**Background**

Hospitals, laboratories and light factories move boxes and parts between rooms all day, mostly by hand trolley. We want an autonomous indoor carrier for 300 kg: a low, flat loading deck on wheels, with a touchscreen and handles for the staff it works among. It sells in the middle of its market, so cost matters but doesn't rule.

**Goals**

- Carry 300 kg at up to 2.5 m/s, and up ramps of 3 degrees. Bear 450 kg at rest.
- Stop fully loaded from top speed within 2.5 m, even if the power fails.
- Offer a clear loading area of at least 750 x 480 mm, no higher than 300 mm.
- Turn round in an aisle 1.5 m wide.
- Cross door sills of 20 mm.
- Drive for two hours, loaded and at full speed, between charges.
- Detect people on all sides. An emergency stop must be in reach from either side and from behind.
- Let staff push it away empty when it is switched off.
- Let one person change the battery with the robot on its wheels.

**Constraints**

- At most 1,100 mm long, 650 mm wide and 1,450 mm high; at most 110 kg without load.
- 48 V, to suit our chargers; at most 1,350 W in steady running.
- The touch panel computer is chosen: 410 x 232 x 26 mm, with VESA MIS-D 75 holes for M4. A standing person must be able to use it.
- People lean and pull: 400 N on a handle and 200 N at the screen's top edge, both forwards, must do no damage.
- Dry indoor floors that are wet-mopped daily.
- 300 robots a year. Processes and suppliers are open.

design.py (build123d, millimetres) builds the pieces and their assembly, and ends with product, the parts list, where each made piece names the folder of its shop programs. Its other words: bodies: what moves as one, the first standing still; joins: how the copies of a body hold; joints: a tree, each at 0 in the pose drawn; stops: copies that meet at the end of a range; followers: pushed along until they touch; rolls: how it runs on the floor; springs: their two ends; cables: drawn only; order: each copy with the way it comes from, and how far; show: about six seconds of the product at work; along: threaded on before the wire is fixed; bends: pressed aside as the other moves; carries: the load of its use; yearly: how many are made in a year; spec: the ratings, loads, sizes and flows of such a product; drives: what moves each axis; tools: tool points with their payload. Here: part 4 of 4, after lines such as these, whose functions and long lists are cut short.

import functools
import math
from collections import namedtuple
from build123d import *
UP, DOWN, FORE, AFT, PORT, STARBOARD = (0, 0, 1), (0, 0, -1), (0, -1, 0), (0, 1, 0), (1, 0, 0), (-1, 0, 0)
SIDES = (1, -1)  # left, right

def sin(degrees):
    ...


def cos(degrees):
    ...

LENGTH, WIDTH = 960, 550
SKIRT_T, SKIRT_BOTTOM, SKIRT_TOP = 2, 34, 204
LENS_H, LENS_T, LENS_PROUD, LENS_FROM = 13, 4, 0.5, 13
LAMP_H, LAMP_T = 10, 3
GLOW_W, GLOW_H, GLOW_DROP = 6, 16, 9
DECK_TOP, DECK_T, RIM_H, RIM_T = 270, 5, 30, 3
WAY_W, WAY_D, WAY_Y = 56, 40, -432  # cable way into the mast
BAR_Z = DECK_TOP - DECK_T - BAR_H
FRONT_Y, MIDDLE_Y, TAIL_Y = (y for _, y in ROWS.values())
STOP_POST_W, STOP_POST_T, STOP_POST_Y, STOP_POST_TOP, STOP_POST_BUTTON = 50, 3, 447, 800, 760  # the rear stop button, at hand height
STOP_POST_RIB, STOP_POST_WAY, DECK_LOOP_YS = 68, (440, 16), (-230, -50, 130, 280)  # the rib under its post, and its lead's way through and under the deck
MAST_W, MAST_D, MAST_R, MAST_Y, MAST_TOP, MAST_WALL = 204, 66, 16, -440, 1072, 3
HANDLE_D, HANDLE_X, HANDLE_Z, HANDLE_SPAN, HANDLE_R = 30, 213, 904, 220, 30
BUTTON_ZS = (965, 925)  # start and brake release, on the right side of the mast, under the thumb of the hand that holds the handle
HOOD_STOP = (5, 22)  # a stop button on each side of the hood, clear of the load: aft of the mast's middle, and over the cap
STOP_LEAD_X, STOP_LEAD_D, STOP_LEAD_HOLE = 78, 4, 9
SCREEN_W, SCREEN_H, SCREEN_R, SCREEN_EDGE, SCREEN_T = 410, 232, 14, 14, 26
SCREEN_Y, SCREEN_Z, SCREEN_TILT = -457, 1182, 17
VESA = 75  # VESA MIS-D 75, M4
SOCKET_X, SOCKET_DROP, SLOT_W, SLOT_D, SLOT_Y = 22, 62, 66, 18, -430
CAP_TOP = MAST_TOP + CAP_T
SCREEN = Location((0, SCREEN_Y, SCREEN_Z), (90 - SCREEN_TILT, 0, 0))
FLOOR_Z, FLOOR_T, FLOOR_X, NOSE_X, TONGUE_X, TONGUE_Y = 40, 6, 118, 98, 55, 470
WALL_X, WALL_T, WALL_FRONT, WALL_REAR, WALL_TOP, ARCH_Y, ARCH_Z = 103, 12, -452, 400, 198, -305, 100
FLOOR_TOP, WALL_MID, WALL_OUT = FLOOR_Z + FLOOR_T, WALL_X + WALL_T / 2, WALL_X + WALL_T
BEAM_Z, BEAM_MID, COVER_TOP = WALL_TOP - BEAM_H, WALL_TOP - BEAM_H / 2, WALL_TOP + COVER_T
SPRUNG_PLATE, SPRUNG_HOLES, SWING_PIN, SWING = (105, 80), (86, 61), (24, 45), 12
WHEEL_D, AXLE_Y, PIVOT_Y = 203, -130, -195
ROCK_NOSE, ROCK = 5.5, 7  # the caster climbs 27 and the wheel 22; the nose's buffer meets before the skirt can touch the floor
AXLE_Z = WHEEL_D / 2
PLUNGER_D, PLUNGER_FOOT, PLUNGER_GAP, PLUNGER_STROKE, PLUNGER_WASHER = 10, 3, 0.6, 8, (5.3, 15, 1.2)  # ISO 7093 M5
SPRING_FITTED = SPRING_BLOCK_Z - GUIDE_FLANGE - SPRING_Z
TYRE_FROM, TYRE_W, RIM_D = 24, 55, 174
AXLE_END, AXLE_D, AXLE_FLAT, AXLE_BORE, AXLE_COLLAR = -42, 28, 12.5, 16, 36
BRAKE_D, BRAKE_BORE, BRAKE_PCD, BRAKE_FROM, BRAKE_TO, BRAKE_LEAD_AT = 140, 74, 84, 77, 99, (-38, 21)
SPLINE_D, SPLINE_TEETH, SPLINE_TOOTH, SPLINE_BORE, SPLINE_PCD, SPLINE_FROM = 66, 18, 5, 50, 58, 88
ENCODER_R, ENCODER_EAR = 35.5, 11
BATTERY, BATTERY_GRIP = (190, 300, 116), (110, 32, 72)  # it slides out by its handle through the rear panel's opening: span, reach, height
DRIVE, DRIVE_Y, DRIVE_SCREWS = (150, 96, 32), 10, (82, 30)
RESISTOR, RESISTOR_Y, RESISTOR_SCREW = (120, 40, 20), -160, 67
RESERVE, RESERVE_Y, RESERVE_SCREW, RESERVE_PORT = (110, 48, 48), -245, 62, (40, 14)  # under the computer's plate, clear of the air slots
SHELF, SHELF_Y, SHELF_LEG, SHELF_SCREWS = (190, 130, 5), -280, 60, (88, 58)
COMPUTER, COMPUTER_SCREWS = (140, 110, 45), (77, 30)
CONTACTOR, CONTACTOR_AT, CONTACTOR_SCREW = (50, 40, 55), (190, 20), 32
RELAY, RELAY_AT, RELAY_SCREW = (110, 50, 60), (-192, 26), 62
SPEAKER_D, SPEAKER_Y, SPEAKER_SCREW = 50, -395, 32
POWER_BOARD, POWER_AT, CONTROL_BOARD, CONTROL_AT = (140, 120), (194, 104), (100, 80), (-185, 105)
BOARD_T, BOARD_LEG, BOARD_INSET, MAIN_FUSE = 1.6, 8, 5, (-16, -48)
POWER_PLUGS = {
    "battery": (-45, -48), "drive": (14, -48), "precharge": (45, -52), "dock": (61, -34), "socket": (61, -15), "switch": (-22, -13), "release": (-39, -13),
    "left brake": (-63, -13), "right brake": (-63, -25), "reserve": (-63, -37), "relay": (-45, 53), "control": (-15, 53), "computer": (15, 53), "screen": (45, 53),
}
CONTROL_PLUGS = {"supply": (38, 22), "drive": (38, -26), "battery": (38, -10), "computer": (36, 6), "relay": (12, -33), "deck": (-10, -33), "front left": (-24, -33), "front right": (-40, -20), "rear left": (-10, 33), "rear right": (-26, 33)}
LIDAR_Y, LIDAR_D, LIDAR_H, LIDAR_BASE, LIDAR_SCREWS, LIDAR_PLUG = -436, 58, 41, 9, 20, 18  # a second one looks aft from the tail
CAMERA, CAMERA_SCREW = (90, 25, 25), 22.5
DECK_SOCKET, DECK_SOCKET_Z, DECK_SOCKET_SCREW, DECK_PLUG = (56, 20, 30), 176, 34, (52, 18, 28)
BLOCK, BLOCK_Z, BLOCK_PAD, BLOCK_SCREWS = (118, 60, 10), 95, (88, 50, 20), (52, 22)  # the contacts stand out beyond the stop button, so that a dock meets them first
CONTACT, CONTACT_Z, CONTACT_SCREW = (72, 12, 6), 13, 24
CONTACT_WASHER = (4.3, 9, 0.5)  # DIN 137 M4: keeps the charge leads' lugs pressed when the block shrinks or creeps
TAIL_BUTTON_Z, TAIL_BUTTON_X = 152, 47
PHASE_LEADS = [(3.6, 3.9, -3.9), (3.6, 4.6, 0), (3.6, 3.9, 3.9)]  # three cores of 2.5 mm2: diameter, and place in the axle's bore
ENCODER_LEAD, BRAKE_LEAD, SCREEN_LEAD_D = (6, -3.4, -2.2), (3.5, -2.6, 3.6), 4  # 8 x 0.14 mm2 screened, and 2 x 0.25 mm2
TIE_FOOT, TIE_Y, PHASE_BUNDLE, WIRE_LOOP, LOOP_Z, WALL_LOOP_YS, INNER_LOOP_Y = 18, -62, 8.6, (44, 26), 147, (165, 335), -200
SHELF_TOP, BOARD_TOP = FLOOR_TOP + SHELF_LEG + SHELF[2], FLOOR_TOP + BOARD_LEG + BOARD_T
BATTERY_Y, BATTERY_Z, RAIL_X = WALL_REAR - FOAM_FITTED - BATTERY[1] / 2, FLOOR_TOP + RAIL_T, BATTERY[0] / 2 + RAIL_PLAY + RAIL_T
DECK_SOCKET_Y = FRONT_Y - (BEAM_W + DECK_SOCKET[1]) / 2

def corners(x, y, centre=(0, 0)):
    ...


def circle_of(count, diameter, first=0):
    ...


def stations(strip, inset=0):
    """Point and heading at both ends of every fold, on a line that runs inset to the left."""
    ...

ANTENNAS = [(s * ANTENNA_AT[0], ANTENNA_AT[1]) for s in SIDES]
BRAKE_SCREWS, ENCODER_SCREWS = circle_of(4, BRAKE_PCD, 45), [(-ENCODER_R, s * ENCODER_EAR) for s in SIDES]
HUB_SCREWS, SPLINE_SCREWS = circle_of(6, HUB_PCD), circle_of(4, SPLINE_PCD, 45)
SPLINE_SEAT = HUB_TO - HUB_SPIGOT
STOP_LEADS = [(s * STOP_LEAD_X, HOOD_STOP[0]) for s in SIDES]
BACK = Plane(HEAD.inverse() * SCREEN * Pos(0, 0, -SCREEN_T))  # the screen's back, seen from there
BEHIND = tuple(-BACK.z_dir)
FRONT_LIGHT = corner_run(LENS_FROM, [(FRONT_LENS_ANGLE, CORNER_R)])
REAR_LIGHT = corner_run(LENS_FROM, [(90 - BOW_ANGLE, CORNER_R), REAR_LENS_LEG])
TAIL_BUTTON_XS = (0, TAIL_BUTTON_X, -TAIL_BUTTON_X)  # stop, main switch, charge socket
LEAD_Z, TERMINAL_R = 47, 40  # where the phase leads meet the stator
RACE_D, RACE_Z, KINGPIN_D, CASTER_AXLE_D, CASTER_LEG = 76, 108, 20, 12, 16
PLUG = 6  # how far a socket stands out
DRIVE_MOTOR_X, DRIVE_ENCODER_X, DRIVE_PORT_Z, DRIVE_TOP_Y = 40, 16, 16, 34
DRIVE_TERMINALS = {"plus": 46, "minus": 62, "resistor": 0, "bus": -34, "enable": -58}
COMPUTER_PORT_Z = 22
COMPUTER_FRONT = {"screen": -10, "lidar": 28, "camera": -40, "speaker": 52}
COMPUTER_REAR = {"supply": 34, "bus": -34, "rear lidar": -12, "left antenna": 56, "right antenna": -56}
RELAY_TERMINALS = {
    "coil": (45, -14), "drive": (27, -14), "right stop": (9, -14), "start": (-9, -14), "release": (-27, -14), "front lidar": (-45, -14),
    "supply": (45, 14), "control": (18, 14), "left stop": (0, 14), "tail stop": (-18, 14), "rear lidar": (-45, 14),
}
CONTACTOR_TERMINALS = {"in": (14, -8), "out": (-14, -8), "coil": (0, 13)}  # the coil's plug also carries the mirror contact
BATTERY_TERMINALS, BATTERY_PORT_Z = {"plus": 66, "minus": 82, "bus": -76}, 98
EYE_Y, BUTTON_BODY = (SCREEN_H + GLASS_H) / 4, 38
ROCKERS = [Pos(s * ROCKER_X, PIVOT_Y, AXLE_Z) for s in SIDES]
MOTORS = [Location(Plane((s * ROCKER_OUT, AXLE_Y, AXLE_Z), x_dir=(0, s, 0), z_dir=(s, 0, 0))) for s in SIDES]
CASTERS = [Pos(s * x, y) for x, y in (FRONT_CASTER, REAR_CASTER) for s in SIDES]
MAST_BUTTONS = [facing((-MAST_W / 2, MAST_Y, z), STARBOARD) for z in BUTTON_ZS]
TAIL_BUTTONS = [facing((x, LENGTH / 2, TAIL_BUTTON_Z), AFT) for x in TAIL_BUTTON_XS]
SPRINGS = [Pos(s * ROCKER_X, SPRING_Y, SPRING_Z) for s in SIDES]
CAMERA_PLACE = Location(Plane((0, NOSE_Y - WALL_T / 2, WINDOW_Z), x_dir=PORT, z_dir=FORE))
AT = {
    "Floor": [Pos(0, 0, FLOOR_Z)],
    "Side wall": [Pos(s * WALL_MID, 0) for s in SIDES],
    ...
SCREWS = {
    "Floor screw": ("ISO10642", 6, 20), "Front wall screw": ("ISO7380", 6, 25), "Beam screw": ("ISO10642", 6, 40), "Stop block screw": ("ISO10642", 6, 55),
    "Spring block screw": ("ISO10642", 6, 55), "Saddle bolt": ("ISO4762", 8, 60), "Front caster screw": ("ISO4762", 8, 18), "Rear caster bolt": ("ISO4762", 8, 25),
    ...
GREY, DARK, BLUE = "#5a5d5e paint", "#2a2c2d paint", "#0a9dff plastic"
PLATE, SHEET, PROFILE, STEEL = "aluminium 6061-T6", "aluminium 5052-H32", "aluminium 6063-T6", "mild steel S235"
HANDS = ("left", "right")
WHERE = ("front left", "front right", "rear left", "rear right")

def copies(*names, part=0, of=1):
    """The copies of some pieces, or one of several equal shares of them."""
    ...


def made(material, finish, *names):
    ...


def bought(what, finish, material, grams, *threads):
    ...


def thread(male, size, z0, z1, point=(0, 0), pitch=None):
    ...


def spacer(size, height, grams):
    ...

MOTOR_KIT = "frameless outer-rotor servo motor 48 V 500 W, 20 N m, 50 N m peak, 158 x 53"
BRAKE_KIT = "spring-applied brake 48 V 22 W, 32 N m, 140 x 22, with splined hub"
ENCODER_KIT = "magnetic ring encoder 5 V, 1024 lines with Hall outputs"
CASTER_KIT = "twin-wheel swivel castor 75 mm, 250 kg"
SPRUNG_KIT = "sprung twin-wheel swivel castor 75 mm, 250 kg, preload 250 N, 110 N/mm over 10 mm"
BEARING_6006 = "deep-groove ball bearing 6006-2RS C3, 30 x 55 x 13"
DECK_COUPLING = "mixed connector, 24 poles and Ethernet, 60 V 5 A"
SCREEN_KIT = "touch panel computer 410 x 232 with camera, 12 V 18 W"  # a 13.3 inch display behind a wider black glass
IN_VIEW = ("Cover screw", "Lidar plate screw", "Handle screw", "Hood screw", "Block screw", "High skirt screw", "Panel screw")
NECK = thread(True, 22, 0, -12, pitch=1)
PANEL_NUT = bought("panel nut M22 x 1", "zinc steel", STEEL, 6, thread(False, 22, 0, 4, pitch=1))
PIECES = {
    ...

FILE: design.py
    **made(SHEET, GREY, "Deck rim", "Front skirt", "Left skirt", "Right skirt", "Rear panel", "Skirt lug", "Left skirt stay", "Right skirt stay", "Skirt gusset"),
    **made(SHEET, DARK, "Inner cover"),
    **made(SHEET, "aluminium", "Battery strap", "Electronics plate", "Caster saddle", "Splash guard", "Tail bracket"),
    **made(PROFILE, GREY, "Mast", "Short rib", "Stop post"),
    **made(PROFILE, "aluminium", "Battery stop"),
    **made(STEEL, "zinc steel", "Axle clamp", "Screen bracket"),
    **made("spring steel", "blackened steel", "Rocker spring"),
    **made("free-cutting steel 11SMnPb30", "zinc steel", "Spring plunger"),

    **made("steel C45", "blackened steel", "Axle"),
    **made("alloy steel 42CrMo4", "blackened steel", "Pivot shaft"),  # bar hardened and tempered as sold
    **made("stainless steel 304", "#68696b paint", "Handle"),
    **made("stainless steel 304", "stainless steel", "Handle plug"),
    **made("PC-ABS", GREY, "Hood"),
    **made("ABS", "#222425 plastic", "Wheel arch"),
    **made("acrylic", BLUE, "Front lens", "Rear lens", "Badge"),
    **made("acrylic", "#030304 plastic", "Camera window"),
    **made("acetal (POM)", "black plastic", "Contact block", "Battery rail", "Spring guide"),
    **made("copper", "nickel", "Charge contact"),
    **made("rubber EPDM", "black rubber", "Mast grommet"),
    **made("rubber EPDM", "#5a5d5e rubber", "Side flap"),
    **made("foam", "black rubber", "Battery pad"),
    **made("FR4", "green plastic", "Power board", "Control board"),
    **{name: {"bought": f"{standard} M{size}x{length}", "finish": "blackened steel" if name in IN_VIEW else "zinc steel"} for name, (standard, size, length) in SCREWS.items()},
    **dict.fromkeys(("Saddle nut", "Rear caster nut"), {"bought": "ISO7040 M8"}),
    "Cover bearing inner ring": bought(BEARING_6006, "steel", "bearing steel 100Cr6", 38),
    "Cover bearing outer ring": bought(BEARING_6006, "steel", "bearing steel 100Cr6", 78),
    **dict.fromkeys(("Hub bearing inner ring", "Hub bearing outer ring"), {"bought": "BEARING 6004"}),
    **dict.fromkeys(("Mast button nut", "Tail button nut", "Post button nut"), PANEL_NUT),
    "Hood button nut": bought("panel nut M16 x 1", "zinc steel", STEEL, 3, thread(False, 16, 0, 4, pitch=1)),
    "Panel pin": {"bought": "ISO2338 6x12"},
    "Antenna nut": {"bought": "ISO4035 M12x1"},
    **dict.fromkeys(("Front caster washer", "Post washer"), {"bought": "ISO7089 M8"}),
    "Thrust washer": {"bought": "ISO7089 M20"},
    "Contact washer": {"bought": "DIN137 M4"},
    **dict.fromkeys(("Clinch nut", "Skirt nut"), {"bought": "CLINCH M5"}),
    "Pivot shim": bought("shim ring DIN 988 20 x 28 x 1", "steel", "spring steel", 2.4),
    "Axle grommet": bought("five-hole cable bush 16", "black rubber", "rubber NBR", 1.2),
    "Cap grommet": bought("flanged cable grommet 4 x 9 x 6", "black rubber", "rubber NBR", 0.6),
    **dict.fromkeys(("Motor lead tie", "Encoder lead tie"), bought("cable tie on an adhesive stand-off", "white plastic", "PA6", 1.2)),
    **dict.fromkeys(("Wall wire saddle", "Inner wire saddle", "Deck wire saddle"), bought("adhesive wire saddle 44 x 26", "white plastic", "PA6", 2.3)),
    "Window trim": bought("edge protection strip 14 x 1.5", "black plastic", "PVC", 14),
    "Pivot washer": bought("heavy washer 8.4 x 30 x 4", "zinc steel", STEEL, 20),
    "Plunger washer": bought("large washer ISO 7093 5.3 x 15 x 1.2", "zinc steel", STEEL, 1.5),
    "Pivot bush": bought("flanged PTFE-lined bronze bush 20 x 23 x 16.5", "bronze", "phosphor bronze", 18),
    "Bumper": bought("rubber buffer 20 x 20 with stud M6", "black rubber", "rubber NR", 13, thread(True, 6, 0, -10)),
    "Key": bought("parallel key DIN 6885 A 8 x 7 x 20", "steel", "steel C45", 8),
    "Stator": bought(MOTOR_KIT, "copper", "electrical steel M270-35A", 2300),
    "Rotor": bought(MOTOR_KIT, "steel", STEEL, 830),
    "Brake": bought(BRAKE_KIT, "blackened steel", STEEL, 1500, *[thread(False, 5, BRAKE_FROM, BRAKE_FROM + 11, p) for p in BRAKE_SCREWS]),
    "Brake disc": bought(BRAKE_KIT, "steel", STEEL, 130),
    "Brake hub": bought(BRAKE_KIT, "steel", STEEL, 150, *[thread(False, 4, SPLINE_SEAT, SPLINE_FROM, p) for p in SPLINE_SCREWS]),
    "Encoder head": bought(ENCODER_KIT, "black plastic", "PBT-GF30", 7),
    "Encoder ring": bought(ENCODER_KIT, "blackened steel", STEEL, 35),
    "Shaft seal": bought("radial shaft seal 30 x 42 x 6", "black rubber", "rubber NBR", 8),
    "Tyre": bought("solid rubber tyre band 203 x 55 x 174", "#38393a rubber", "rubber NR", 540),
    "Hub cap": bought("flanged end cap 36", "black plastic", "ABS", 5),
    "Caster plate": bought(CASTER_KIT, "blackened steel", STEEL, 750),
    "Caster fork": bought(CASTER_KIT, "#1c1d1e paint", STEEL, 700),
    "Caster wheel": bought(CASTER_KIT, "#414243 plastic", "TPU", 170),
    "Sprung caster plate": bought(SPRUNG_KIT, "blackened steel", STEEL, 500),
    "Sprung caster fork": bought(SPRUNG_KIT, "#1c1d1e paint", STEEL, 600),
    "Sprung caster arm": bought(SPRUNG_KIT, "#1c1d1e paint", STEEL, 280),
    "Sprung caster buffer": bought(SPRUNG_KIT, "#7a3b1c rubber", "TPU", 26),
    "Sprung caster wheel": bought(SPRUNG_KIT, "#414243 plastic", "TPU", 170),
    "Battery": bought("LiFePO4 battery pack 48 V 20 Ah, 15 cells, 60 A, with protection, thermistor, CAN and handle", "#22384f plastic", "ABS V0", 9500),
    "Servo drive": bought("two-channel servo drive 48 V, 2 x 15 A, 45 A peak, with safe torque off and brake chopper", "black paint", PROFILE, 550),
    "Braking resistor": bought("braking resistor 2 ohm 100 W, 3 kJ, aluminium-cased, with thermal switch", "aluminium", PROFILE, 190),
    "Reserve battery": bought("LiFePO4 reserve battery 48 V 0.6 Ah, 15 cells, with protection", "#22384f plastic", "ABS V0", 350),
    "Contactor": bought("DC contactor 48 V 100 A, coil 24 V 4 W, with mirror contact", "#d9d6cc plastic", "PA6 V0", 320),
    "Safety relay": bought("configurable two-channel safety relay 24 V 5 W, with monitored reset, feedback input and delayed contacts 60 V 3 A", "yellow plastic", "PA6 V0", 320),
    "Speaker": bought("loudspeaker 4 ohm 3 W, cased", "black plastic", "ABS", 60),
    "Computer": bought("fanless navigation computer 12 V 25 W with Wi-Fi", "#35383c paint", PROFILE, 850),
    "Plate spacer": spacer(4, SHELF_LEG, 20),
    "Board spacer": spacer(3, BOARD_LEG, 2),
    "Depth camera": bought("USB depth camera 5 V 3 W", "aluminium", PLATE, 75, *[thread(False, 3, 0, 6, (s * CAMERA_SCREW, 0)) for s in SIDES]),
    "Lidar": bought("2D lidar 40 m, 24 V 4 W, with Ethernet and two protective-field outputs", "#17181a plastic", "PC", 150, *[thread(False, 3, 0, 5, p) for p in corners(LIDAR_SCREWS, LIDAR_SCREWS)]),
    "Antenna": bought("Wi-Fi puck antenna with stud M12", "black plastic", "ABS", 25, thread(True, 12, 0, -12, pitch=1)),
    "Screen case": bought(SCREEN_KIT, "#26282a plastic", "PC-ABS", 1400, *[thread(False, 4, -SCREEN_T, 8 - SCREEN_T, p) for p in corners(VESA / 2, VESA / 2)]),
    "Screen glass": bought(SCREEN_KIT, "#020203 plastic", "glass", 340),
    "Screen camera": bought(SCREEN_KIT, "#020203 plastic", "glass", 0.1),
    **dict.fromkeys(("Stop button", "Post stop button"), bought("emergency stop button 22 mm, two NC contacts, 24 V 3 A", "red plastic", "PA6", 45, NECK)),
    "Stop post cap": bought("end cap for square tube 50 x 3", "black plastic", "PA6", 15),
    "Hood stop button": bought("emergency stop button 16 mm, two NC contacts, 24 V 1 A", "red plastic", "PA6", 18, thread(True, 16, 0, -10, pitch=1)),
    "Deck socket": bought(DECK_COUPLING, "black plastic", "PA6 V0", 40),
    "Deck plug": bought(DECK_COUPLING, "black plastic", "PA6 V0", 30),
    "Push button": bought("push button 22 mm, one NO and one NC contact, 60 V 2 A", "stainless steel", "stainless steel 304", 30, NECK),
    "Main switch": bought("key switch 22 mm, 60 V 10 A", "chrome", "zinc", 50, NECK),
    "Charge socket": bought("capped charge socket 22 mm, 60 V 15 A", "black plastic", "PA6 V0", 30, NECK),
    "Deck light": bought("blue LED strip in a PVC sleeve 6 x 16, 24 V 14 W", BLUE, "PVC", 330),
    "Front lamp": bought("blue LED strip in a PVC sleeve 3 x 10, 150 long, 24 V 1.5 W", "white plastic", "PVC", 6),
    "Rear lamp": bought("blue LED strip in a PVC sleeve 3 x 10, 215 long, 24 V 2 W", "white plastic", "PVC", 8),
}

ON_ROCKER = ("Rocker", "Pivot bush", "Bumper", "Thrust screw", "Caster pad", "Pad screw", "Caster plate", "Front caster washer", "Front caster screw", "Axle clamp", "Clamp screw", "Axle", "Axle grommet", "Key", "Stator carrier", "Stator", "Brake", "Brake screw", "Encoder head", "Encoder screw", "Cover bearing inner ring", "Hub bearing inner ring")
ON_WHEEL = ("Hub", "Rotor", "Tyre", "Hub cap", "Hub cover", "Hub screw", "Outer hub cover", "Outer hub screw", "Shaft seal", "Encoder ring", "Brake disc", "Brake hub", "Brake hub screw", "Cover bearing outer ring", "Hub bearing outer ring")
WHEEL_CARRIERS = [f"front {hand} swivel" for hand in HANDS] + [f"rear {hand} arm" for hand in HANDS]
TWINS = [(f"{WHERE[k // 2]} caster wheel {k % 2 + 1}", WHEEL_CARRIERS[k // 2], copy, place) for k, (copy, place) in enumerate(zip(copies("Caster wheel", "Sprung caster wheel"), AT["Caster wheel"] + AT["Sprung caster wheel"]))]
BODIES = {
    "frame": ["Floor-1"],
    **{f"{hand} rocker": copies(*ON_ROCKER, part=k, of=2) for k, hand in enumerate(HANDS)},
    **{f"{hand} plunger": copies("Spring plunger", "Plunger washer", "Plunger screw", part=k, of=2) for k, hand in enumerate(HANDS)},
    **{f"{hand} wheel": copies(*ON_WHEEL, part=k, of=2) for k, hand in enumerate(HANDS)},
    **{f"front {hand} swivel": [f"Caster fork-{k + 1}"] for k, hand in enumerate(HANDS)},
    **{f"rear {hand} swivel": copies("Sprung caster fork", "Sprung caster buffer", part=k, of=2) for k, hand in enumerate(HANDS)},
    **{f"rear {hand} arm": [f"Sprung caster arm-{k + 1}"] for k, hand in enumerate(HANDS)},
    **{name: [copy] for name, _, copy, _ in TWINS},
}


def hinge(name, parent, place, axis, **more):
    return {"name": name, "type": "hinge", "on": parent, "moves": name, "at": list(place.position), "axis": list(axis), **more}


JOINTS = [
    # The floor sets a rocker's angle, through its wheel and its caster
    *[hinge(f"{hand} rocker", "frame", ROCKERS[k], PORT, range=[-ROCK_NOSE, ROCK], holds_by="load") for k, hand in enumerate(HANDS)],
    *[{**hinge(f"{hand} plunger", "frame", SPRINGS[k], UP, range=[0, PLUNGER_STROKE]), "type": "slide"} for k, hand in enumerate(HANDS)],
    *[hinge(f"{hand} wheel", f"{hand} rocker", MOTORS[k] * Pos(0, 0, TYRE_FROM + TYRE_W / 2), PORT) for k, hand in enumerate(HANDS)],
    *[hinge(f"{where} swivel", f"{HANDS[k]} rocker" if k < 2 else "frame", CASTERS[k] * Pos(0, 0, RACE_Z), UP) for k, where in enumerate(WHERE)],
    *[hinge(f"rear {hand} arm", f"rear {hand} swivel", CASTERS[2 + k] * Pos(0, *SWING_PIN), STARBOARD, range=[0, SWING], holds_by="load") for k, hand in enumerate(HANDS)],
    *[hinge(name, carrier, place, PORT) for name, carrier, _, place in TWINS],
]

DECK_FRAME = ("Front deck bar", "Middle deck bar", "Tail deck bar", "Long rib", "Short rib", "Mast foot", "Stop post rib")
SKIRTS = copies("Front skirt", "Rear panel", "Left skirt", "Right skirt")
SKIRT_LUGS = [copies("Skirt lug")[a:b] for a, b in ((0, 2), (2, 4), (4, 7), (7, 10))]
SKIRT_STAYS = [["Skirt gusset-1", "Skirt gusset-2"], [], ["Left skirt stay-1", "Skirt gusset-4"], ["Right skirt stay-1", "Skirt gusset-3"]]
NUT_HOLDERS = ["Skirt gusset-1", "Skirt gusset-2", "Left skirt stay-1", "Right skirt stay-1", "Skirt lug-7", "Skirt lug-10", "Skirt gusset-4", "Skirt gusset-3"]
PAIRED = [("Spring guide", "Spring block", "press"), ("Stator carrier", "Axle", "press"), ("Stator", "Stator carrier", "press"), ("Rotor", "Hub", "glue"), ("Axle grommet", "Axle", "glue"), ("Tyre", "Hub", "glue"), ("Hub cap", "Outer hub cover", "glue"), ("Shaft seal", "Hub cover", "press"), ("Encoder ring", "Hub cover", "glue"),
          ("Cover bearing outer ring", "Hub cover", "press"), ("Hub bearing outer ring", "Outer hub cover", "press"), ("Front lamp", "Front lens", "glue"), ("Rear lamp", "Rear lens", "glue")]
# Screws without a lock nut go in with medium threadlocker. The clamp screws take 5 N m, which gives 4 kN each.
# The magnet rings are bonded, because a press fit of steel in aluminium lets go as the hub warms.
JOINS = [
    *[[f"{a}-{k}", f"{b}-{k}", how] for a, b, how in PAIRED for k in (1, 2)],
    *[["Pivot shaft-1", wall, "press"] for wall in copies("Side wall")],
    *[[bush, f"Rocker-{k // 2 + 1}", "press"] for k, bush in enumerate(copies("Pivot bush"))],
    *[[part, "Deck plate-1", "weld"] for part in copies("Deck rim", *DECK_FRAME)],  # TIG; the rim's seam is ground flush, the rest is stitched
    *[[part, skirt, "weld"] for skirt, lugs, stays in zip(SKIRTS, SKIRT_LUGS, SKIRT_STAYS) for part in lugs + stays],  # TIG, inside
    *[[rib, f"{row} deck bar-1", "weld"] for name, rows in (("Long rib", ("Front", "Middle")), ("Short rib", ("Middle", "Tail"))) for rib in copies(name) for row in rows],
    ["Mast foot-1", "Front deck bar-1", "weld"],
    ["Stop post rib-1", "Tail deck bar-1", "weld"],
    ["Stop post-1", "Deck plate-1", "weld"],
    ["Stop post cap-1", "Stop post-1", "glue"],
    *[[saddle, "Deck plate-1", "glue"] for saddle in copies("Deck wire saddle")],
    *[[plug, f"Handle-{k // 2 + 1}", "weld"] for k, plug in enumerate(copies("Handle plug"))],
    *[[arch, "Inner cover-1", "glue"] for arch in copies("Wheel arch")],
    *[[part, "Front skirt-1", "glue"] for part in copies("Front lens", "Camera window", "Badge")],
    *[[part, skirt, "glue"] for name in ("Rear lens", "Side flap") for part, skirt in zip(copies(name), SKIRTS[2:])],
    *[[nut, "Tail bracket-1", "press"] for nut in copies("Clinch nut")],
    *[[nut, holder, "press"] for nut, holder in zip(copies("Skirt nut"), NUT_HOLDERS)],
    *[[pin, "Floor-1", "press"] for pin in copies("Panel pin")],
    *[[part, "Screen case-1", "glue"] for part in copies("Screen glass", "Screen camera")],
    *[[part, "Floor-1", "glue"] for part in copies("Motor lead tie", "Encoder lead tie")],
    *[[part, f"Side wall-{k + 1}", "glue"] for k in range(2) for part in copies("Window trim", "Wall wire saddle", "Inner wire saddle", part=k, of=2)],
    ["Battery pad-1", "Battery stop-1", "glue"],
    ["Battery pad-2", "Battery strap-1", "glue"],
    *[[grommet, "Mast cap-1", "glue"] for grommet in copies("Mast grommet", "Cap grommet")],
    ["Deck light-1", "Deck rim-1", "glue"],
]


def put(parts, way=None, travel=0):
    return {"put": [parts] if isinstance(parts, str) else list(parts), **({"from": list(way), "travel": travel} if way else {})}


def group(name, steps, way, travel):
    return [{"group": name, "steps": steps}, put(f"@{name}", way, travel)]


def axially(*names, part=0, of=1, travel=None):
    """Steps that bring screws, nuts and bushes in along their own axes; those that point the same way go together."""
    steps = []
    for name in names:
        ways = {}
        for copy in copies(name, part=part, of=of):
            way = Plane(AT[name][int(copy.rpartition("-")[2]) - 1]).z_dir
            ways.setdefault(tuple(round(v, 4) + 0 for v in way), []).append(copy)
        steps += [put(some, way, travel or (SCREWS[name][2] + 12 if name in SCREWS else 20)) for way, some in ways.items()]
    return steps


def caster_steps(k):
    parts = ("Caster plate", "Caster fork", "Caster wheel") if k < 2 else [f"Sprung caster {part}" for part in ("plate", "fork", "arm", "buffer", "wheel")]
    return group(f"{WHERE[k]} castor", [put(copies(*parts, part=k % 2, of=2))], DOWN, 130)


def rocker_steps(k):
    """Both inner rings slide on. A mandrel in the axle's tip guides the magnets over the stator, and the hub is turned until its spline enters the disc."""
    hand, out, back, own = HANDS[k], (SIDES[k], 0, 0), (-SIDES[k], 0, 0), functools.partial(copies, part=k, of=2)
    screws = functools.partial(axially, part=k, of=2)
    stator = [put(own("Stator carrier")), put(own("Stator"), back, 60), put(own("Brake", "Brake disc"), out, 40), *screws("Brake screw", travel=70), put(own("Encoder head"), back, 45), *screws("Encoder screw", travel=45)]
    cover = [put(own("Hub cover")), put(own("Cover bearing inner ring", "Cover bearing outer ring"), out, 25), put(own("Shaft seal"), back, 15), put(own("Encoder ring"), out, 15)]
    outer = [put(own("Outer hub cover")), put(own("Hub bearing inner ring", "Hub bearing outer ring"), back, 25), put(own("Brake hub"), back, 20), *screws("Brake hub screw")]
    hub = [put(own("Hub")), put(own("Tyre"), back, 70), put(own("Rotor"), back, 60), *group(f"{hand} outer hub cover", outer, out, 25), *screws("Outer hub screw")]
    motor = [put(own("Axle")), put(own("Key"), (0, SIDES[k], 0), 15), *group(f"{hand} stator", stator, out, 90), *group(f"{hand} hub cover", cover, back, 75), *group(f"{hand} hub", hub, out, 95), *screws("Hub screw"), put(own("Hub cap"), out, 10), put(own("Axle grommet"), back, 15)]
    rocker = [put(own("Rocker")), *screws("Pivot bush", "Thrust screw"), put(own("Bumper")[1], UP, 20)]
    plunger = [put(own("Spring block")), put(own("Spring guide"), DOWN, 10), put(own("Rocker spring"), DOWN, 35), put(own("Spring plunger"), DOWN, 60), *screws("Plunger washer", "Plunger screw")]
    return [
        put(own("Pivot shim"), out, 170), put(own("Thrust washer"), out, 170), *group(f"{hand} rocker", rocker, out, 170), put(own("Pivot washer"), out, 120), *screws("Pivot screw"),
        *group(f"{hand} hub motor", motor, DOWN, 170), put(own("Axle clamp"), DOWN, 60), *screws("Clamp screw"),
        *group(f"{hand} plunger", plunger, UP, 90), *screws("Spring block screw"),
    ]


def front_caster_steps(k):
    own, screws = functools.partial(copies, part=k, of=2), functools.partial(axially, part=k, of=2)
    return [*group(f"{HANDS[k]} caster pad", [put(own("Caster pad")), put(own("Bumper")[0], UP, 20)], DOWN, 150), *screws("Pad screw"), *caster_steps(k), *screws("Front caster washer", "Front caster screw")]


def rear_caster_steps(k):
    steps = [put(f"Caster saddle-{k + 1}"), *caster_steps(2 + k), *axially("Rear caster bolt", "Rear caster nut", part=k, of=2, travel=80)]
    return group(f"{HANDS[k]} saddle", steps, DOWN, 200)


def handle_steps(k):
    return group(f"{HANDS[k]} handle", [put(f"Handle-{k + 1}"), put(copies("Handle plug", part=k, of=2), (-SIDES[k], 0, 0), 40)], (SIDES[k], 0, 0), 60)


def skirt_steps(k, way, *fittings):
    inward, own = [-v for v in way], SKIRT_LUGS[k] + SKIRT_STAYS[k]
    nuts = [nut for nut, holder in zip(copies("Skirt nut"), NUT_HOLDERS) if holder in own]
    return group(SKIRTS[k][:-2].lower(), [put(SKIRTS[k]), put(own, inward, 240), *[put(nut, DOWN, 20) for nut in nuts], *fittings], way, 240)


def light_steps(end, k):
    corner = (SIDES[k] * cos(45), (-1 if end == "Front" else 1) * sin(45), 0)
    return [put(f"{end} lens-{k + 1}", corner, 30), put(f"{end} lamp-{k + 1}", [-v for v in corner], 60)]


MAST_STEPS = [
    put("Mast-1"), put(copies("Push button"), STARBOARD, 50), *[{"put": [nut], "path": [[45, 0, 0], [0, 0, MAST_TOP - z + 20]]} for nut, z in zip(copies("Mast button nut")[::-1], BUTTON_ZS[::-1])],
    *handle_steps(0), *handle_steps(1), *axially("Handle screw"),
    *group("cap", [put("Mast cap-1"), put(copies("Mast grommet", "Cap grommet"), UP, 10), put("Screen bracket-1", UP, 20), *axially("Bracket screw")], UP, 30), *axially("Cap screw"),
]
DECK_STEPS = [
    put("Deck plate-1"), *[put(copies(name), DOWN, 40) for name in DECK_FRAME], put("Deck rim-1", DOWN, 40), put("Stop post-1", UP, 40),
    put("Post stop button-1", AFT, 50), {"put": ["Post button nut-1"], "path": [[0, -37, 0], [0, 0, STOP_POST_TOP - STOP_POST_BUTTON + 20]]}, put("Stop post cap-1", UP, 20),
    put(copies("Deck wire saddle"), DOWN, 40),
    *group("mast", MAST_STEPS, UP, 30), *axially("Mast screw"), put("Deck light-1", DOWN, 30),
]
PANEL_STEPS = [
    put("Rear panel-1"), put(SKIRT_LUGS[1], FORE, 60), put("Contact block-1", FORE, 60), *axially("Block screw"), put(copies("Charge contact"), AFT, 10), *axially("Contact washer", "Contact screw"),
    put(copies("Stop button", "Main switch", "Charge socket"), AFT, 50), *axially("Tail button nut", travel=50),
]
# Each cable is laid with the units that it joins. The hub motors' leads are threaded before their plugs go on.
# With the robot on its wheels, two screws free the rear panel, which drops off its pins, and two more free the battery.
# A short key reaches the skirts' screws through the scan gap and under the hem; behind the left skirt lie the fuses.
ORDER = [
    put("Side wall-2"), put("Pivot shaft-1", PORT, 70), put("Side wall-1", PORT, 70), put("Front wall-1", FORE, 30), *axially("Front wall screw"), put("Floor-1", DOWN, 20), *axially("Floor screw"), put(copies("Panel pin"), DOWN, 20),
    *[put(f"Window trim-{k + 1}", (s, 0, 0), 170) for k, s in enumerate(SIDES)],
    put(copies("Splash guard", "Battery rail"), UP, 160), *group("battery stop", [put("Battery stop-1"), put("Battery pad-1", AFT, 50)], UP, 160), *axially("Guard screw", "Rail screw", "Battery stop screw"),
    put(copies("Servo drive", "Braking resistor", "Reserve battery", "Contactor", "Safety relay", "Speaker"), UP, 160), *axially("Unit screw"), put(copies("Plate spacer", "Board spacer"), UP, 160),
    put(copies("Electronics plate", "Power board", "Control board"), UP, 150), *axially("Plate screw", "Board screw"), put("Computer-1", UP, 100), *axially("Computer screw"),
    put(copies("Motor lead tie", "Encoder lead tie", "Wall wire saddle", "Inner wire saddle"), UP, 160),
    put("Stop block-1", PORT, 160), put("Stop block-2", STARBOARD, 160), *axially("Stop block screw"),
    *group("front beam", [put("Front beam-1"), put("Deck socket-1", FORE, 30), *axially("Deck socket screw")], UP, 40), put(copies("Middle beam", "Tail beam"), UP, 40), *axially("Beam screw"),
    put("Depth camera-1", FORE, 30), *axially("Camera screw"), *group("front lidar", [put("Lidar plate-1"), put("Lidar-1", UP, 20), *axially("Lidar screw")], UP, 30), *axially("Lidar plate screw"),
    *rear_caster_steps(0), *rear_caster_steps(1), *axially("Saddle bolt", "Saddle nut"),
    *group("rear lidar", [put("Tail bracket-1"), *axially("Clinch nut"), put("Lidar-2", UP, 20), *axially("Tail lidar screw")], AFT, 90), *axially("Tail bracket screw", travel=100),
    *rocker_steps(0), *rocker_steps(1),
    *group("cover", [put("Inner cover-1"), put(copies("Wheel arch"), UP, 30), *axially("Antenna", "Antenna nut")], UP, 60), *axially("Cover screw"),
    *skirt_steps(0, FORE, *light_steps("Front", 0), *light_steps("Front", 1), put("Camera window-1", AFT, 130), put("Badge-1", FORE, 10)),
    *skirt_steps(2, PORT, *light_steps("Rear", 0), put("Side flap-1", DOWN, 40)), *skirt_steps(3, STARBOARD, *light_steps("Rear", 1), put("Side flap-2", DOWN, 40)), *axially("Low skirt screw", "High skirt screw"),
    put(copies("Post", "Deck plug"), UP, 60), *group("deck", DECK_STEPS, UP, 80), *axially("Post washer", "Post screw", travel=170), *front_caster_steps(0), *front_caster_steps(1),
    *group("screen", [put(copies("Screen case", "Screen glass", "Screen camera"))], BACK.z_dir, 40), *axially("Screen screw"),
    *group("hood", [put("Hood-1"), *axially("Hood stop button", "Hood button nut", travel=35)], AFT, 70), *axially("Hood screw", travel=60),
    put("Battery-1", AFT, 400), *group("battery strap", [put("Battery strap-1"), put("Battery pad-2", FORE, 20)], AFT, 100), *axially("Strap screw"),
    {"group": "rear panel", "steps": PANEL_STEPS}, {"put": ["@rear panel"], "path": [[0, 0, -FLOOR_T - 1], [0, 60, 0]]}, *axially("Panel screw"),
]


def cable(d, colour, *points, moving=("frame", 0)):
    """A cable through corner points, rounded to a little over three diameters; its first corners may ride on another body."""
    points = [Vector(p) for p in points]
    ways = [(b - a).normalized() for a, b in zip(points, points[1:])]
    marks = [(0, points[0], ways[0])]
    for k, (corner, before, after) in enumerate(zip(points[1:], ways, ways[1:]), 1):
        setback = 3.3 * d * math.tan(math.radians(before.get_angle(after) / 2))
        marks += [(k, corner - before * setback, before), (k, corner + after * setback, after)] if setback > 0.01 else [(k, corner, after)]
    marks.append((len(ways), points[-1], ways[-1]))
    return {"d": d, "finish": f"{colour} rubber", "through": [[moving[0] if k < moving[1] else "frame", [round(v, 2) for v in point], [round(v, 4) for v in way]] for k, point, way in marks]}


def rising(point, z):
    """From a terminal that looks up, to a height."""
    return [tuple(point), (*tuple(point)[:2], z)]


def power(plug, z, pin=0):
    return rising((POWER_AT[0] + POWER_PLUGS[plug][0] + pin, POWER_AT[1] + POWER_PLUGS[plug][1], BOARD_TOP), z)


def control(plug, z):
    return rising((CONTROL_AT[0] + CONTROL_PLUGS[plug][0], CONTROL_AT[1] + CONTROL_PLUGS[plug][1], BOARD_TOP), z)


def relay(terminal, z):
    return rising(Vector(*RELAY_AT, FLOOR_TOP) + Vector(*RELAY_TERMINALS[terminal], RELAY[2] + PLUG), z)


def contactor(terminal, z, pin=0):
    return rising(Vector(*CONTACTOR_AT, FLOOR_TOP) + Vector(*CONTACTOR_TERMINALS[terminal], CONTACTOR[2] + PLUG) + Vector(pin, 0), z)


def drive(terminal, z):
    return rising((DRIVE_TERMINALS[terminal], DRIVE_Y + DRIVE_TOP_Y, FLOOR_TOP + DRIVE[2] + PLUG), z)


def battery(terminal, y, lane):
    """From the pack's rear face round the end of a wall, and forward through the wire saddles."""
    x, z = BATTERY_TERMINALS[terminal], BATTERY_Z + BATTERY_PORT_Z
    return [(x, BATTERY_Y + BATTERY[1] / 2 + PLUG, z), (x, y, z), (lane, y, z), (lane, BAY_Y, z)]


def computer(port, reach=30):
    x, way = (COMPUTER_FRONT[port], -1) if port in COMPUTER_FRONT else (COMPUTER_REAR[port], 1)
    return [(x, SHELF_Y + way * (COMPUTER[1] / 2 + PLUG + step), SHELF_TOP + COMPUTER_PORT_Z) for step in (0, reach)]


def local(frame, *points):
    return [(frame * Pos(point)).position for point in points]


LANE_Z, BAY_Y = 162, 140  # over the computer and under the front beam; where the leads from the tail fan out
DECK_PINS = {"brake feed": 21, "screen": 15, "ethernet": 9, "start": 3, "release": -3, "left stop": -9, "right stop": -15, "deck": -21}


def to_deck_socket(pin, lane, z=LANE_Z):
    """Forward along the inside of a wall, through its wire saddle, and up into the socket."""
    x = DECK_PINS[pin]
    return [(lane, INNER_LOOP_Y - 20, z), (x, FRONT_Y, LANE_Z), (x, DECK_SOCKET_Y, LANE_Z), (x, DECK_SOCKET_Y, DECK_SOCKET_Z)]


def from_deck_plug(pin):
    x, top = DECK_PINS[pin], DECK_SOCKET_Z + DECK_SOCKET[2] + DECK_PLUG[2]
    return [(x, DECK_SOCKET_Y, top), (x, DECK_SOCKET_Y, BAR_Z + 4), (x, WAY_Y, BAR_Z + 11), (x, WAY_Y, DECK_TOP + 60)]


def to_button(k, y, pin=0):
    end = local(MAST_BUTTONS[k], (0, 0, -BUTTON_BODY))[0] + Vector(0, pin)
    return [(end.X + 22, y, end.Z - 120), (end.X + 22, y, end.Z), end]


def to_hood_stop(k):
    x, y = STOP_LEADS[k][0], MAST_Y + HOOD_STOP[0]
    return [(SIDES[k] * 52, y, MAST_TOP - 120), (SIDES[k] * 52, y, MAST_TOP - 34), (x, y, MAST_TOP - 14), (x, y, CAP_TOP + HOOD_STOP[1] - 7)]


def to_screen(s):
    socket, = local(SCREEN, (s * SOCKET_X, -SOCKET_DROP, -SCREEN_T - PLUG))
    return [(socket.X, SLOT_Y, MAST_TOP - 40), socket + Vector(BEHIND) * (SLOT_Y - socket.Y) / cos(SCREEN_TILT), socket]


def lamp(name, run):
    start, heading = stations(run, LENS_T - LENS_PROUD + LAMP_T / 2)[0]
    return local(AT[name[:-2]][int(name[-1]) - 1], start, start - Vector(cos(heading), sin(heading)) * 8)


def lidar(k, x, z):
    return rising(*local(AT["Lidar"][k], (x, LIDAR_PLUG, -PLUG)), z)


def panel_loop(y, level, lane, z):
    """The slack that lets the rear panel be laid aside, then forward through the left wall's wire saddles."""
    return [(lane + 60, y, level), (lane + 60, WALL_REAR - 10, z), (lane, WALL_REAR - 30, z), (lane, BAY_Y, z)]


def tail_button(k, y, level):
    x = TAIL_BUTTON_XS[k]
    return [*local(TAIL_BUTTONS[k], (0, 0, -BUTTON_BODY)), (x, y + 8, TAIL_BUTTON_Z), (x + 20, y, level)]


def dock(s, y):
    return [(s * CONTACT_SCREW, at_y, BLOCK_Z + s * CONTACT_Z) for at_y in (LENGTH / 2 - SKIRT_T - BLOCK[2] - CONTACT_WASHER[2] - 4, y)]


def motor_cables(k):
    s, frame, body = SIDES[k], MOTORS[k], f"{HANDS[k]} rocker"
    face, z = DRIVE_Y - DRIVE[1] / 2 - PLUG, FLOOR_TOP + DRIVE_PORT_Z
    through_axle = lambda x, y, reach: local(frame, (x, y, LEAD_Z), (x, y, AXLE_END), (x, y, AXLE_END - reach))
    phases = [
        cable(d, "orange", *local(frame, (TERMINAL_R, y, LEAD_Z)), *through_axle(x, y, 30), (s * (DRIVE_MOTOR_X + dx), AXLE_Y - 8, 74 + y), (s * (DRIVE_MOTOR_X + dx), TIE_Y - 24, z + dz), (s * (DRIVE_MOTOR_X + dx), face, z + dz), moving=(body, 3))
        for (d, x, y), (dx, dz) in zip(PHASE_LEADS, circle_of(3, 4.2, -90))
    ]
    (signal_d, signal_x, signal_y), (brake_d, brake_x, brake_y) = ENCODER_LEAD, BRAKE_LEAD
    to_plug = [(70, 20, 104), (66, 70, 104), (96, 86, 104)] if s > 0 else [(-72, 20, 100), (-72, 76, 100), (100, 76, 100)]
    return [
        *phases,
        cable(signal_d, "grey", *local(frame, (6.5 - ENCODER_R, signal_y, LEAD_Z)), *through_axle(signal_x, signal_y, 40), (s * DRIVE_ENCODER_X, AXLE_Y - 16, 92), (s * DRIVE_ENCODER_X, TIE_Y - 24, z), (s * DRIVE_ENCODER_X, face, z), moving=(body, 3)),
        cable(brake_d, "black", *local(frame, (*BRAKE_LEAD_AT, BRAKE_FROM), (*BRAKE_LEAD_AT, LEAD_Z - 6), (-21, brake_y, LEAD_Z - 1)), *through_axle(brake_x, brake_y, 26), (s * 72, AXLE_Y - 4, 136), (s * 72, -70, 130), *to_plug, *power(f"{HANDS[k]} brake", to_plug[-1][2])[::-1], moving=(body, 5)),
    ]


TOP_SPEED, PEAK_TORQUE = 2500, 50  # mm/s, N m

product = {
    "name": "Autonomous carrier for 300 kg with touchscreen",
    "yearly": 300,
    "pieces": PIECES,
    "bodies": BODIES,
    "joins": JOINS,
    "joints": JOINTS,
    "stops": [
        *[{"joint": f"{hand} rocker", "at": angle, "between": [f"Bumper-{2 * k + n}", other]} for k, hand in enumerate(HANDS) for n, angle, other in ((1, -ROCK_NOSE, "Front beam-1"), (2, ROCK, f"Stop block-{k + 1}"))],
        *[{"joint": f"{hand} plunger", "at": lift, "between": copies(*pair, part=k, of=2)} for k, hand in enumerate(HANDS) for lift, pair in ((0, ("Plunger washer", "Spring block")), (PLUNGER_STROKE, ("Spring plunger", "Spring guide")))],
        *[{"joint": f"rear {hand} arm", "at": angle, "between": copies("Sprung caster arm", "Sprung caster fork", part=k, of=2)} for k, hand in enumerate(HANDS) for angle in (0, SWING)],
    ],
    "springs": [{"copy": f"Rocker spring-{k + 1}", "from": [f"{hand} plunger", list(SPRINGS[k].position)], "to": ["frame", list((SPRINGS[k] * Pos(0, 0, SPRING_FITTED)).position)]} for k, hand in enumerate(HANDS)],
    "followers": [{"joint": f"{hand} plunger", "between": copies("Spring plunger", "Thrust screw", part=k, of=2), "toward": -1} for k, hand in enumerate(HANDS)],
    "bends": [copies("Sprung caster buffer", "Sprung caster arm", part=k, of=2) for k in range(2)],
    # Direct drive. With 300 kg the brakes alone give 630 N, which stops it from top speed in 1.9 m and parks it on 9 degrees; the motors stop it in 1.25 m
    "drives": [{"joint": f"{hand} wheel", "by": [f"Stator-{k + 1}", f"Rotor-{k + 1}"], "rated": 20, "peak": PEAK_TORQUE, "speed": round(math.degrees(TOP_SPEED / AXLE_Z)), "brake": True} for k, hand in enumerate(HANDS)],
    "tools": [{"on": "Deck plate-1", "at": [0, (MAST_Y + MAST_D / 2 + LENGTH / 2) / 2, DECK_TOP], "payload_kg": 300}],
    "rolls": {"along": list(FORE), "wheels": [[f"{hand} wheel", f"Tyre-{k + 1}"] for k, hand in enumerate(HANDS)] + [[name, copy] for name, _, copy, _ in TWINS]},
    "carries": [{"on": ["Deck plate-1"], "newtons": 2950}],
    # Rails
    #   48 V (54.8 V full), 25 A (the drive limits itself to 50 A for two seconds): battery > power board F1 > contactor > servo drive; 6 mm2, XT60
    #     A relay on the power board charges the drive through 22 ohm before the contactor closes. From 57 V the drive's chopper feeds the braking resistor
    #   48 V, 5 A: dock contacts or charge socket > diodes, which keep both dead, and F2 > battery
    #   48 V, 3.2 A: battery > F3 > main switch > the four converters, and > a delayed contact of the safety relay > both brakes
    #   48 V, 1 A: battery > F4 > brake-release button > both brakes; this works with the key off or a stop button pressed
    #     Two diodes let the reserve battery feed F4 when the battery is flat; it is charged from the battery through a resistor and a third diode
    #   24 V, 0.75 of 1.67 A: safety relay, contactor, precharge relay, both lidars.  24 V, 1 of 1.67 A: control board and lamps
    #   12 V, 2.6 of 3.33 A: computer, and by its USB the depth camera.  12 V, 1.5 of 3.33 A: screen
    # Loads and inputs
    #   each motor: a channel of the servo drive, 15 A and 40 A peak, by three orange leads of 2.5 mm2 through its axle
    #   each encoder: the servo drive, by the grey cable.  Each brake: its own plug on the power board, by the black cable
    #   safety relay, two channels each: four stop buttons (the post's in series with the hood's left one), both lidars' protective fields; also the control board's watchdog and the release button's NC contact
    #     Any of them orders a quick stop by the motors; after 1.2 s, or at standstill, the relay cuts torque, contactor and brake supply
    #     It closes again only on a press of the start button, and only if the contactor's mirror contact shows it open; a field that is clear again needs no press
    #   four corner lamps, deck light, the safety relay's state: control board
    #   servo drive and battery: CAN to the control board, which has a serial line to the computer
    #   screen and both lidars (Ethernet), depth camera, speaker, two antennas: computer. No fan: the units shed their heat into the frame
    #   all leads of deck and mast pass the deck plug, each on poles of its own, but for the post's stop button, which is spliced to the hood's left one in the plug: four for each stop button of the hood, two each for screen, start, deck light,
    #     the release button's NC contact ("release") and its NO contact ("brake feed", the only 48 V in the mast)
    # Every lead has a keyed plug or a ring lug; it is drawn as far as the socket, the screw or the board's face
    "cables": [
        cable(5, "red", *battery("plus", 425, 130), *power("battery", 150, 3.6)[::-1]),

        cable(5, "black", *battery("minus", 418, 122), *power("battery", 143, -3.6)[::-1]),
        cable(5, "red", *power("drive", 126, -3.6), *contactor("in", 126)[::-1]),
        cable(5, "red", *contactor("out", 134), *drive("plus", 134)[::-1]),
        cable(5, "black", *power("drive", 112, 3.6), (185, 44, 112), *drive("minus", 112)[::-1]),
        cable(3, "red", *power("precharge", 140), *contactor("out", 140, 4.2)[::-1]),
        cable(5, "black", *rising((0, RESISTOR_Y, FLOOR_TOP + RESISTOR[2] + PLUG), 102), *drive("resistor", 102)[::-1]),
        cable(3, "black", *[(RESERVE_PORT[0], RESERVE_Y + RESERVE[1] / 2 + PLUG + step, FLOOR_TOP + RESERVE_PORT[1]) for step in (0, 15)], (95, -200, 60), (95, 40, 60), (97, 58, 82), *power("reserve", 82)[::-1]),
        cable(3.5, "red", *dock(1, 444), *panel_loop(444, BLOCK_Z + CONTACT_Z, 122, 130), *power("dock", 130, -2.5)[::-1]),
        cable(3.5, "black", *dock(-1, 436), *panel_loop(436, BLOCK_Z - CONTACT_Z, 128, 134), *power("dock", 134, 2.5)[::-1]),
        cable(5, "black", *tail_button(2, 420, 138), (100, 430, 138), *panel_loop(430, 138, 138, 140), *power("socket", 140)[::-1]),
        cable(4, "black", *tail_button(1, 424, 160), *panel_loop(424, 160, 138, 158), *power("switch", 158)[::-1]),
        cable(4, "yellow", *tail_button(0, 420, 144), (100, 438, 146), *panel_loop(438, 146, 138, 149), (136, 100, 156), (90, 70, 156), (-130, 70, 156), *relay("tail stop", 156)[::-1]),
        cable(3.5, "black", *power("control", 118), (163, 70, 118), (-128, 70, 118), *control("supply", 118)[::-1]),
        cable(4.5, "black", *power("relay", 112), (139, 64, 124), (-100, 62, 130), *relay("supply", 130)[::-1]),
        cable(4, "black", *power("computer", 88), (182, 66, 88), (90, 68, 92), (82, 0, 120), (34, AXLE_Y, 145), *computer("supply")[::-1]),
        cable(SCREEN_LEAD_D, "black", *power("screen", LANE_Z), (228, 26, LANE_Z), (90, 26, LANE_Z), *to_deck_socket("screen", 90)),
        cable(3.5, "black", *power("release", 166), (162, 16, 166), (97, 16, LANE_Z), *to_deck_socket("brake feed", 97)),
        cable(4, "blue", *computer("screen", 49), (DECK_PINS["ethernet"], DECK_SOCKET_Y, LANE_Z - 6), (DECK_PINS["ethernet"], DECK_SOCKET_Y, DECK_SOCKET_Z)),
        cable(4, "yellow", *relay("coil", 128), (-100, 4, 128), (100, 4, 146), *contactor("coil", 146)[::-1]),
        cable(4, "yellow", *relay("drive", 134), (-140, 28, 134), *drive("enable", 134)[::-1]),
        cable(4, "yellow", *relay("left stop", 149), (-88, 34, 153), *to_deck_socket("left stop", -88, 158)),
        cable(4, "yellow", *relay("right stop", LANE_Z), (-160, 2, LANE_Z), (-91, 2, LANE_Z), *to_deck_socket("right stop", -91)),
        cable(3, "yellow", *relay("release", 167), (-180, 22, 167), (-85, 10, LANE_Z), *to_deck_socket("release", -85)),
        cable(3, "yellow", *relay("start", 158), (-170, 26, 158), (-79, 18, LANE_Z), *to_deck_socket("start", -79)),
        cable(4, "yellow", *relay("control", 128), *control("relay", 128)[::-1]),
        cable(4, "yellow", *lidar(0, -2, 150), (-62, -416, 150), (-97, -345, 150), (-97, 2, 150), (-160, -4, 150), *relay("front lidar", 150)[::-1]),
        cable(4, "yellow", *lidar(1, 2, 175), (-138, 424, 175), (-138, 400, 156), (-138, BAY_Y, 156), (-237, 110, 150), *relay("rear lidar", 150)[::-1]),
        cable(4, "blue", *lidar(0, 2, 150), (28, -400, 133), *computer("lidar")[:1]),
        cable(4, "blue", *lidar(1, -2, 174), (-20, 432, 178), (-130, 432, 168), (-130, 400, 158), (-130, 84, 160), (-72, 60, 166), (-12, AXLE_Y, 150), *computer("rear lidar")[::-1]),
        cable(3, "grey", *control("deck", 166), (-97, 34, 167), (-97, -20, 167), *to_deck_socket("deck", -97)),
        cable(3, "grey", *lamp("Front lamp-1", FRONT_LIGHT), (62, -466, 122), (62, -420, 112), (-84, -420, 112), (-84, -350, 140), (-84, 30, 142), (-130, 52, 142), *control("front left", 142)[::-1]),
        cable(3, "grey", *lamp("Front lamp-2", FRONT_LIGHT), (-68, -466, 122), (-68, -425, 122), (-92, -380, 136), (-92, 22, 138), (-130, 56, 137), (-220, 56, 137), *control("front right", 137)[::-1]),
        cable(3, "grey", *lamp("Rear lamp-1", REAR_LIGHT), (125, 456, 182), (105, 442, 186), (-121, 442, 186), (-121, 420, 140), (-121, 150, 140), *control("rear left", 136)[::-1]),
        cable(3, "grey", *lamp("Rear lamp-2", REAR_LIGHT), (-130, 464, 145), (-130, 150, 143), *control("rear right", 143)[::-1]),
        cable(3, "purple", *control("drive", 106), (-120, 56, 106), *drive("bus", 106)[::-1]),
        cable(3, "purple", *battery("bus", 414, -123), *control("battery", 150)[::-1]),
        cable(3, "purple", *control("computer", 112), (-125, 76, 112), (-46, 70, 112), (-46, 0, 124), (-34, AXLE_Y, 140), *computer("bus")[::-1]),
        cable(3.5, "black", *local(CAMERA_PLACE, (0, -4, -PLUG), (0, -4, -17)), (-40, -424, 166), *computer("camera", 45)[::-1]),
        cable(3, "black", *rising((0, SPEAKER_Y, FLOOR_TOP + 24 + PLUG), 98), (52, SPEAKER_Y, 110), *computer("speaker")[::-1]),
        *[cable(2.5, "black", (x, y, COVER_TOP - 12), (x, y, 170), (s * 98, 44, 170), (s * 78, 26, 178), (s * 56, AXLE_Y, 178), *computer(f"{hand} antenna")[::-1]) for (x, y), s, hand in zip(ANTENNAS, SIDES, HANDS)],
        *motor_cables(0),
        *motor_cables(1),
        cable(SCREEN_LEAD_D, "black", *from_deck_plug("screen"), *to_screen(1)),
        cable(SCREEN_LEAD_D, "blue", *from_deck_plug("ethernet"), (0, SLOT_Y + 8, 500), *to_screen(-1)),
        cable(STOP_LEAD_D, "yellow", *from_deck_plug("left stop"), (DECK_PINS["left stop"], MAST_Y - 16, 420), *to_hood_stop(0)),
        cable(STOP_LEAD_D, "yellow", *from_deck_plug("right stop"), *to_hood_stop(1)),
        cable(STOP_LEAD_D, "yellow", *[(0, DECK_SOCKET_Y + DECK_PLUG[1] / 2 + step, 230) for step in (0, 26)], (0, -320, 241), (0, STOP_POST_WAY[0], 241), (0, STOP_POST_WAY[0], STOP_POST_BUTTON - 10)),
        cable(3, "yellow", *from_deck_plug("start"), *to_button(0, MAST_Y - 6)),
        cable(4, "yellow", *from_deck_plug("release"), *to_button(1, MAST_Y)),
        cable(3.5, "black", *from_deck_plug("brake feed"), (DECK_PINS["brake feed"], MAST_Y - 6, 420), *to_button(1, MAST_Y - 12, -6)),
        cable(3, "grey", *rising(from_deck_plug("deck")[0], BAR_Z), (-50, DECK_SOCKET_Y, BAR_Z - 2), (-50, RIM_T + GLOW_W - LENGTH / 2, 243)),
    ],
    "order": ORDER,
    "show": [
        {"light": True, "seconds": 0.5},
        {"move": {"roll": -400}, "seconds": 1.5},
        {"move": {f"{where} swivel": 180 for where in WHERE}, "seconds": 1},
        {"move": {"roll": 700}, "seconds": 2.5},
        {"light": True, "seconds": 0.5},
    ],
    "spec": {
        "grams": 80000,
        "size": [WIDTH, None, 1300],
        "loads": [
            {"on": "Deck plate-1", "newtons": 4400, "way": list(DOWN)},  # 450 kg at rest
            {"on": "Handle-1", "newtons": 400, "way": list(FORE), "at": [HANDLE_X, MAST_Y, HANDLE_Z]},
            {"on": "Screen case-1", "newtons": 200, "way": list(FORE), "at": list((SCREEN * Pos(0, SCREEN_H / 2)).position)},
            *[{"joint": f"{hand} wheel", "newton_metres": PEAK_TORQUE} for hand in HANDS],
        ],
        "volts": 48,
        "watts": 1350,
        "mates": [["Screen bracket-1", "VESA 75"]],
    },
}
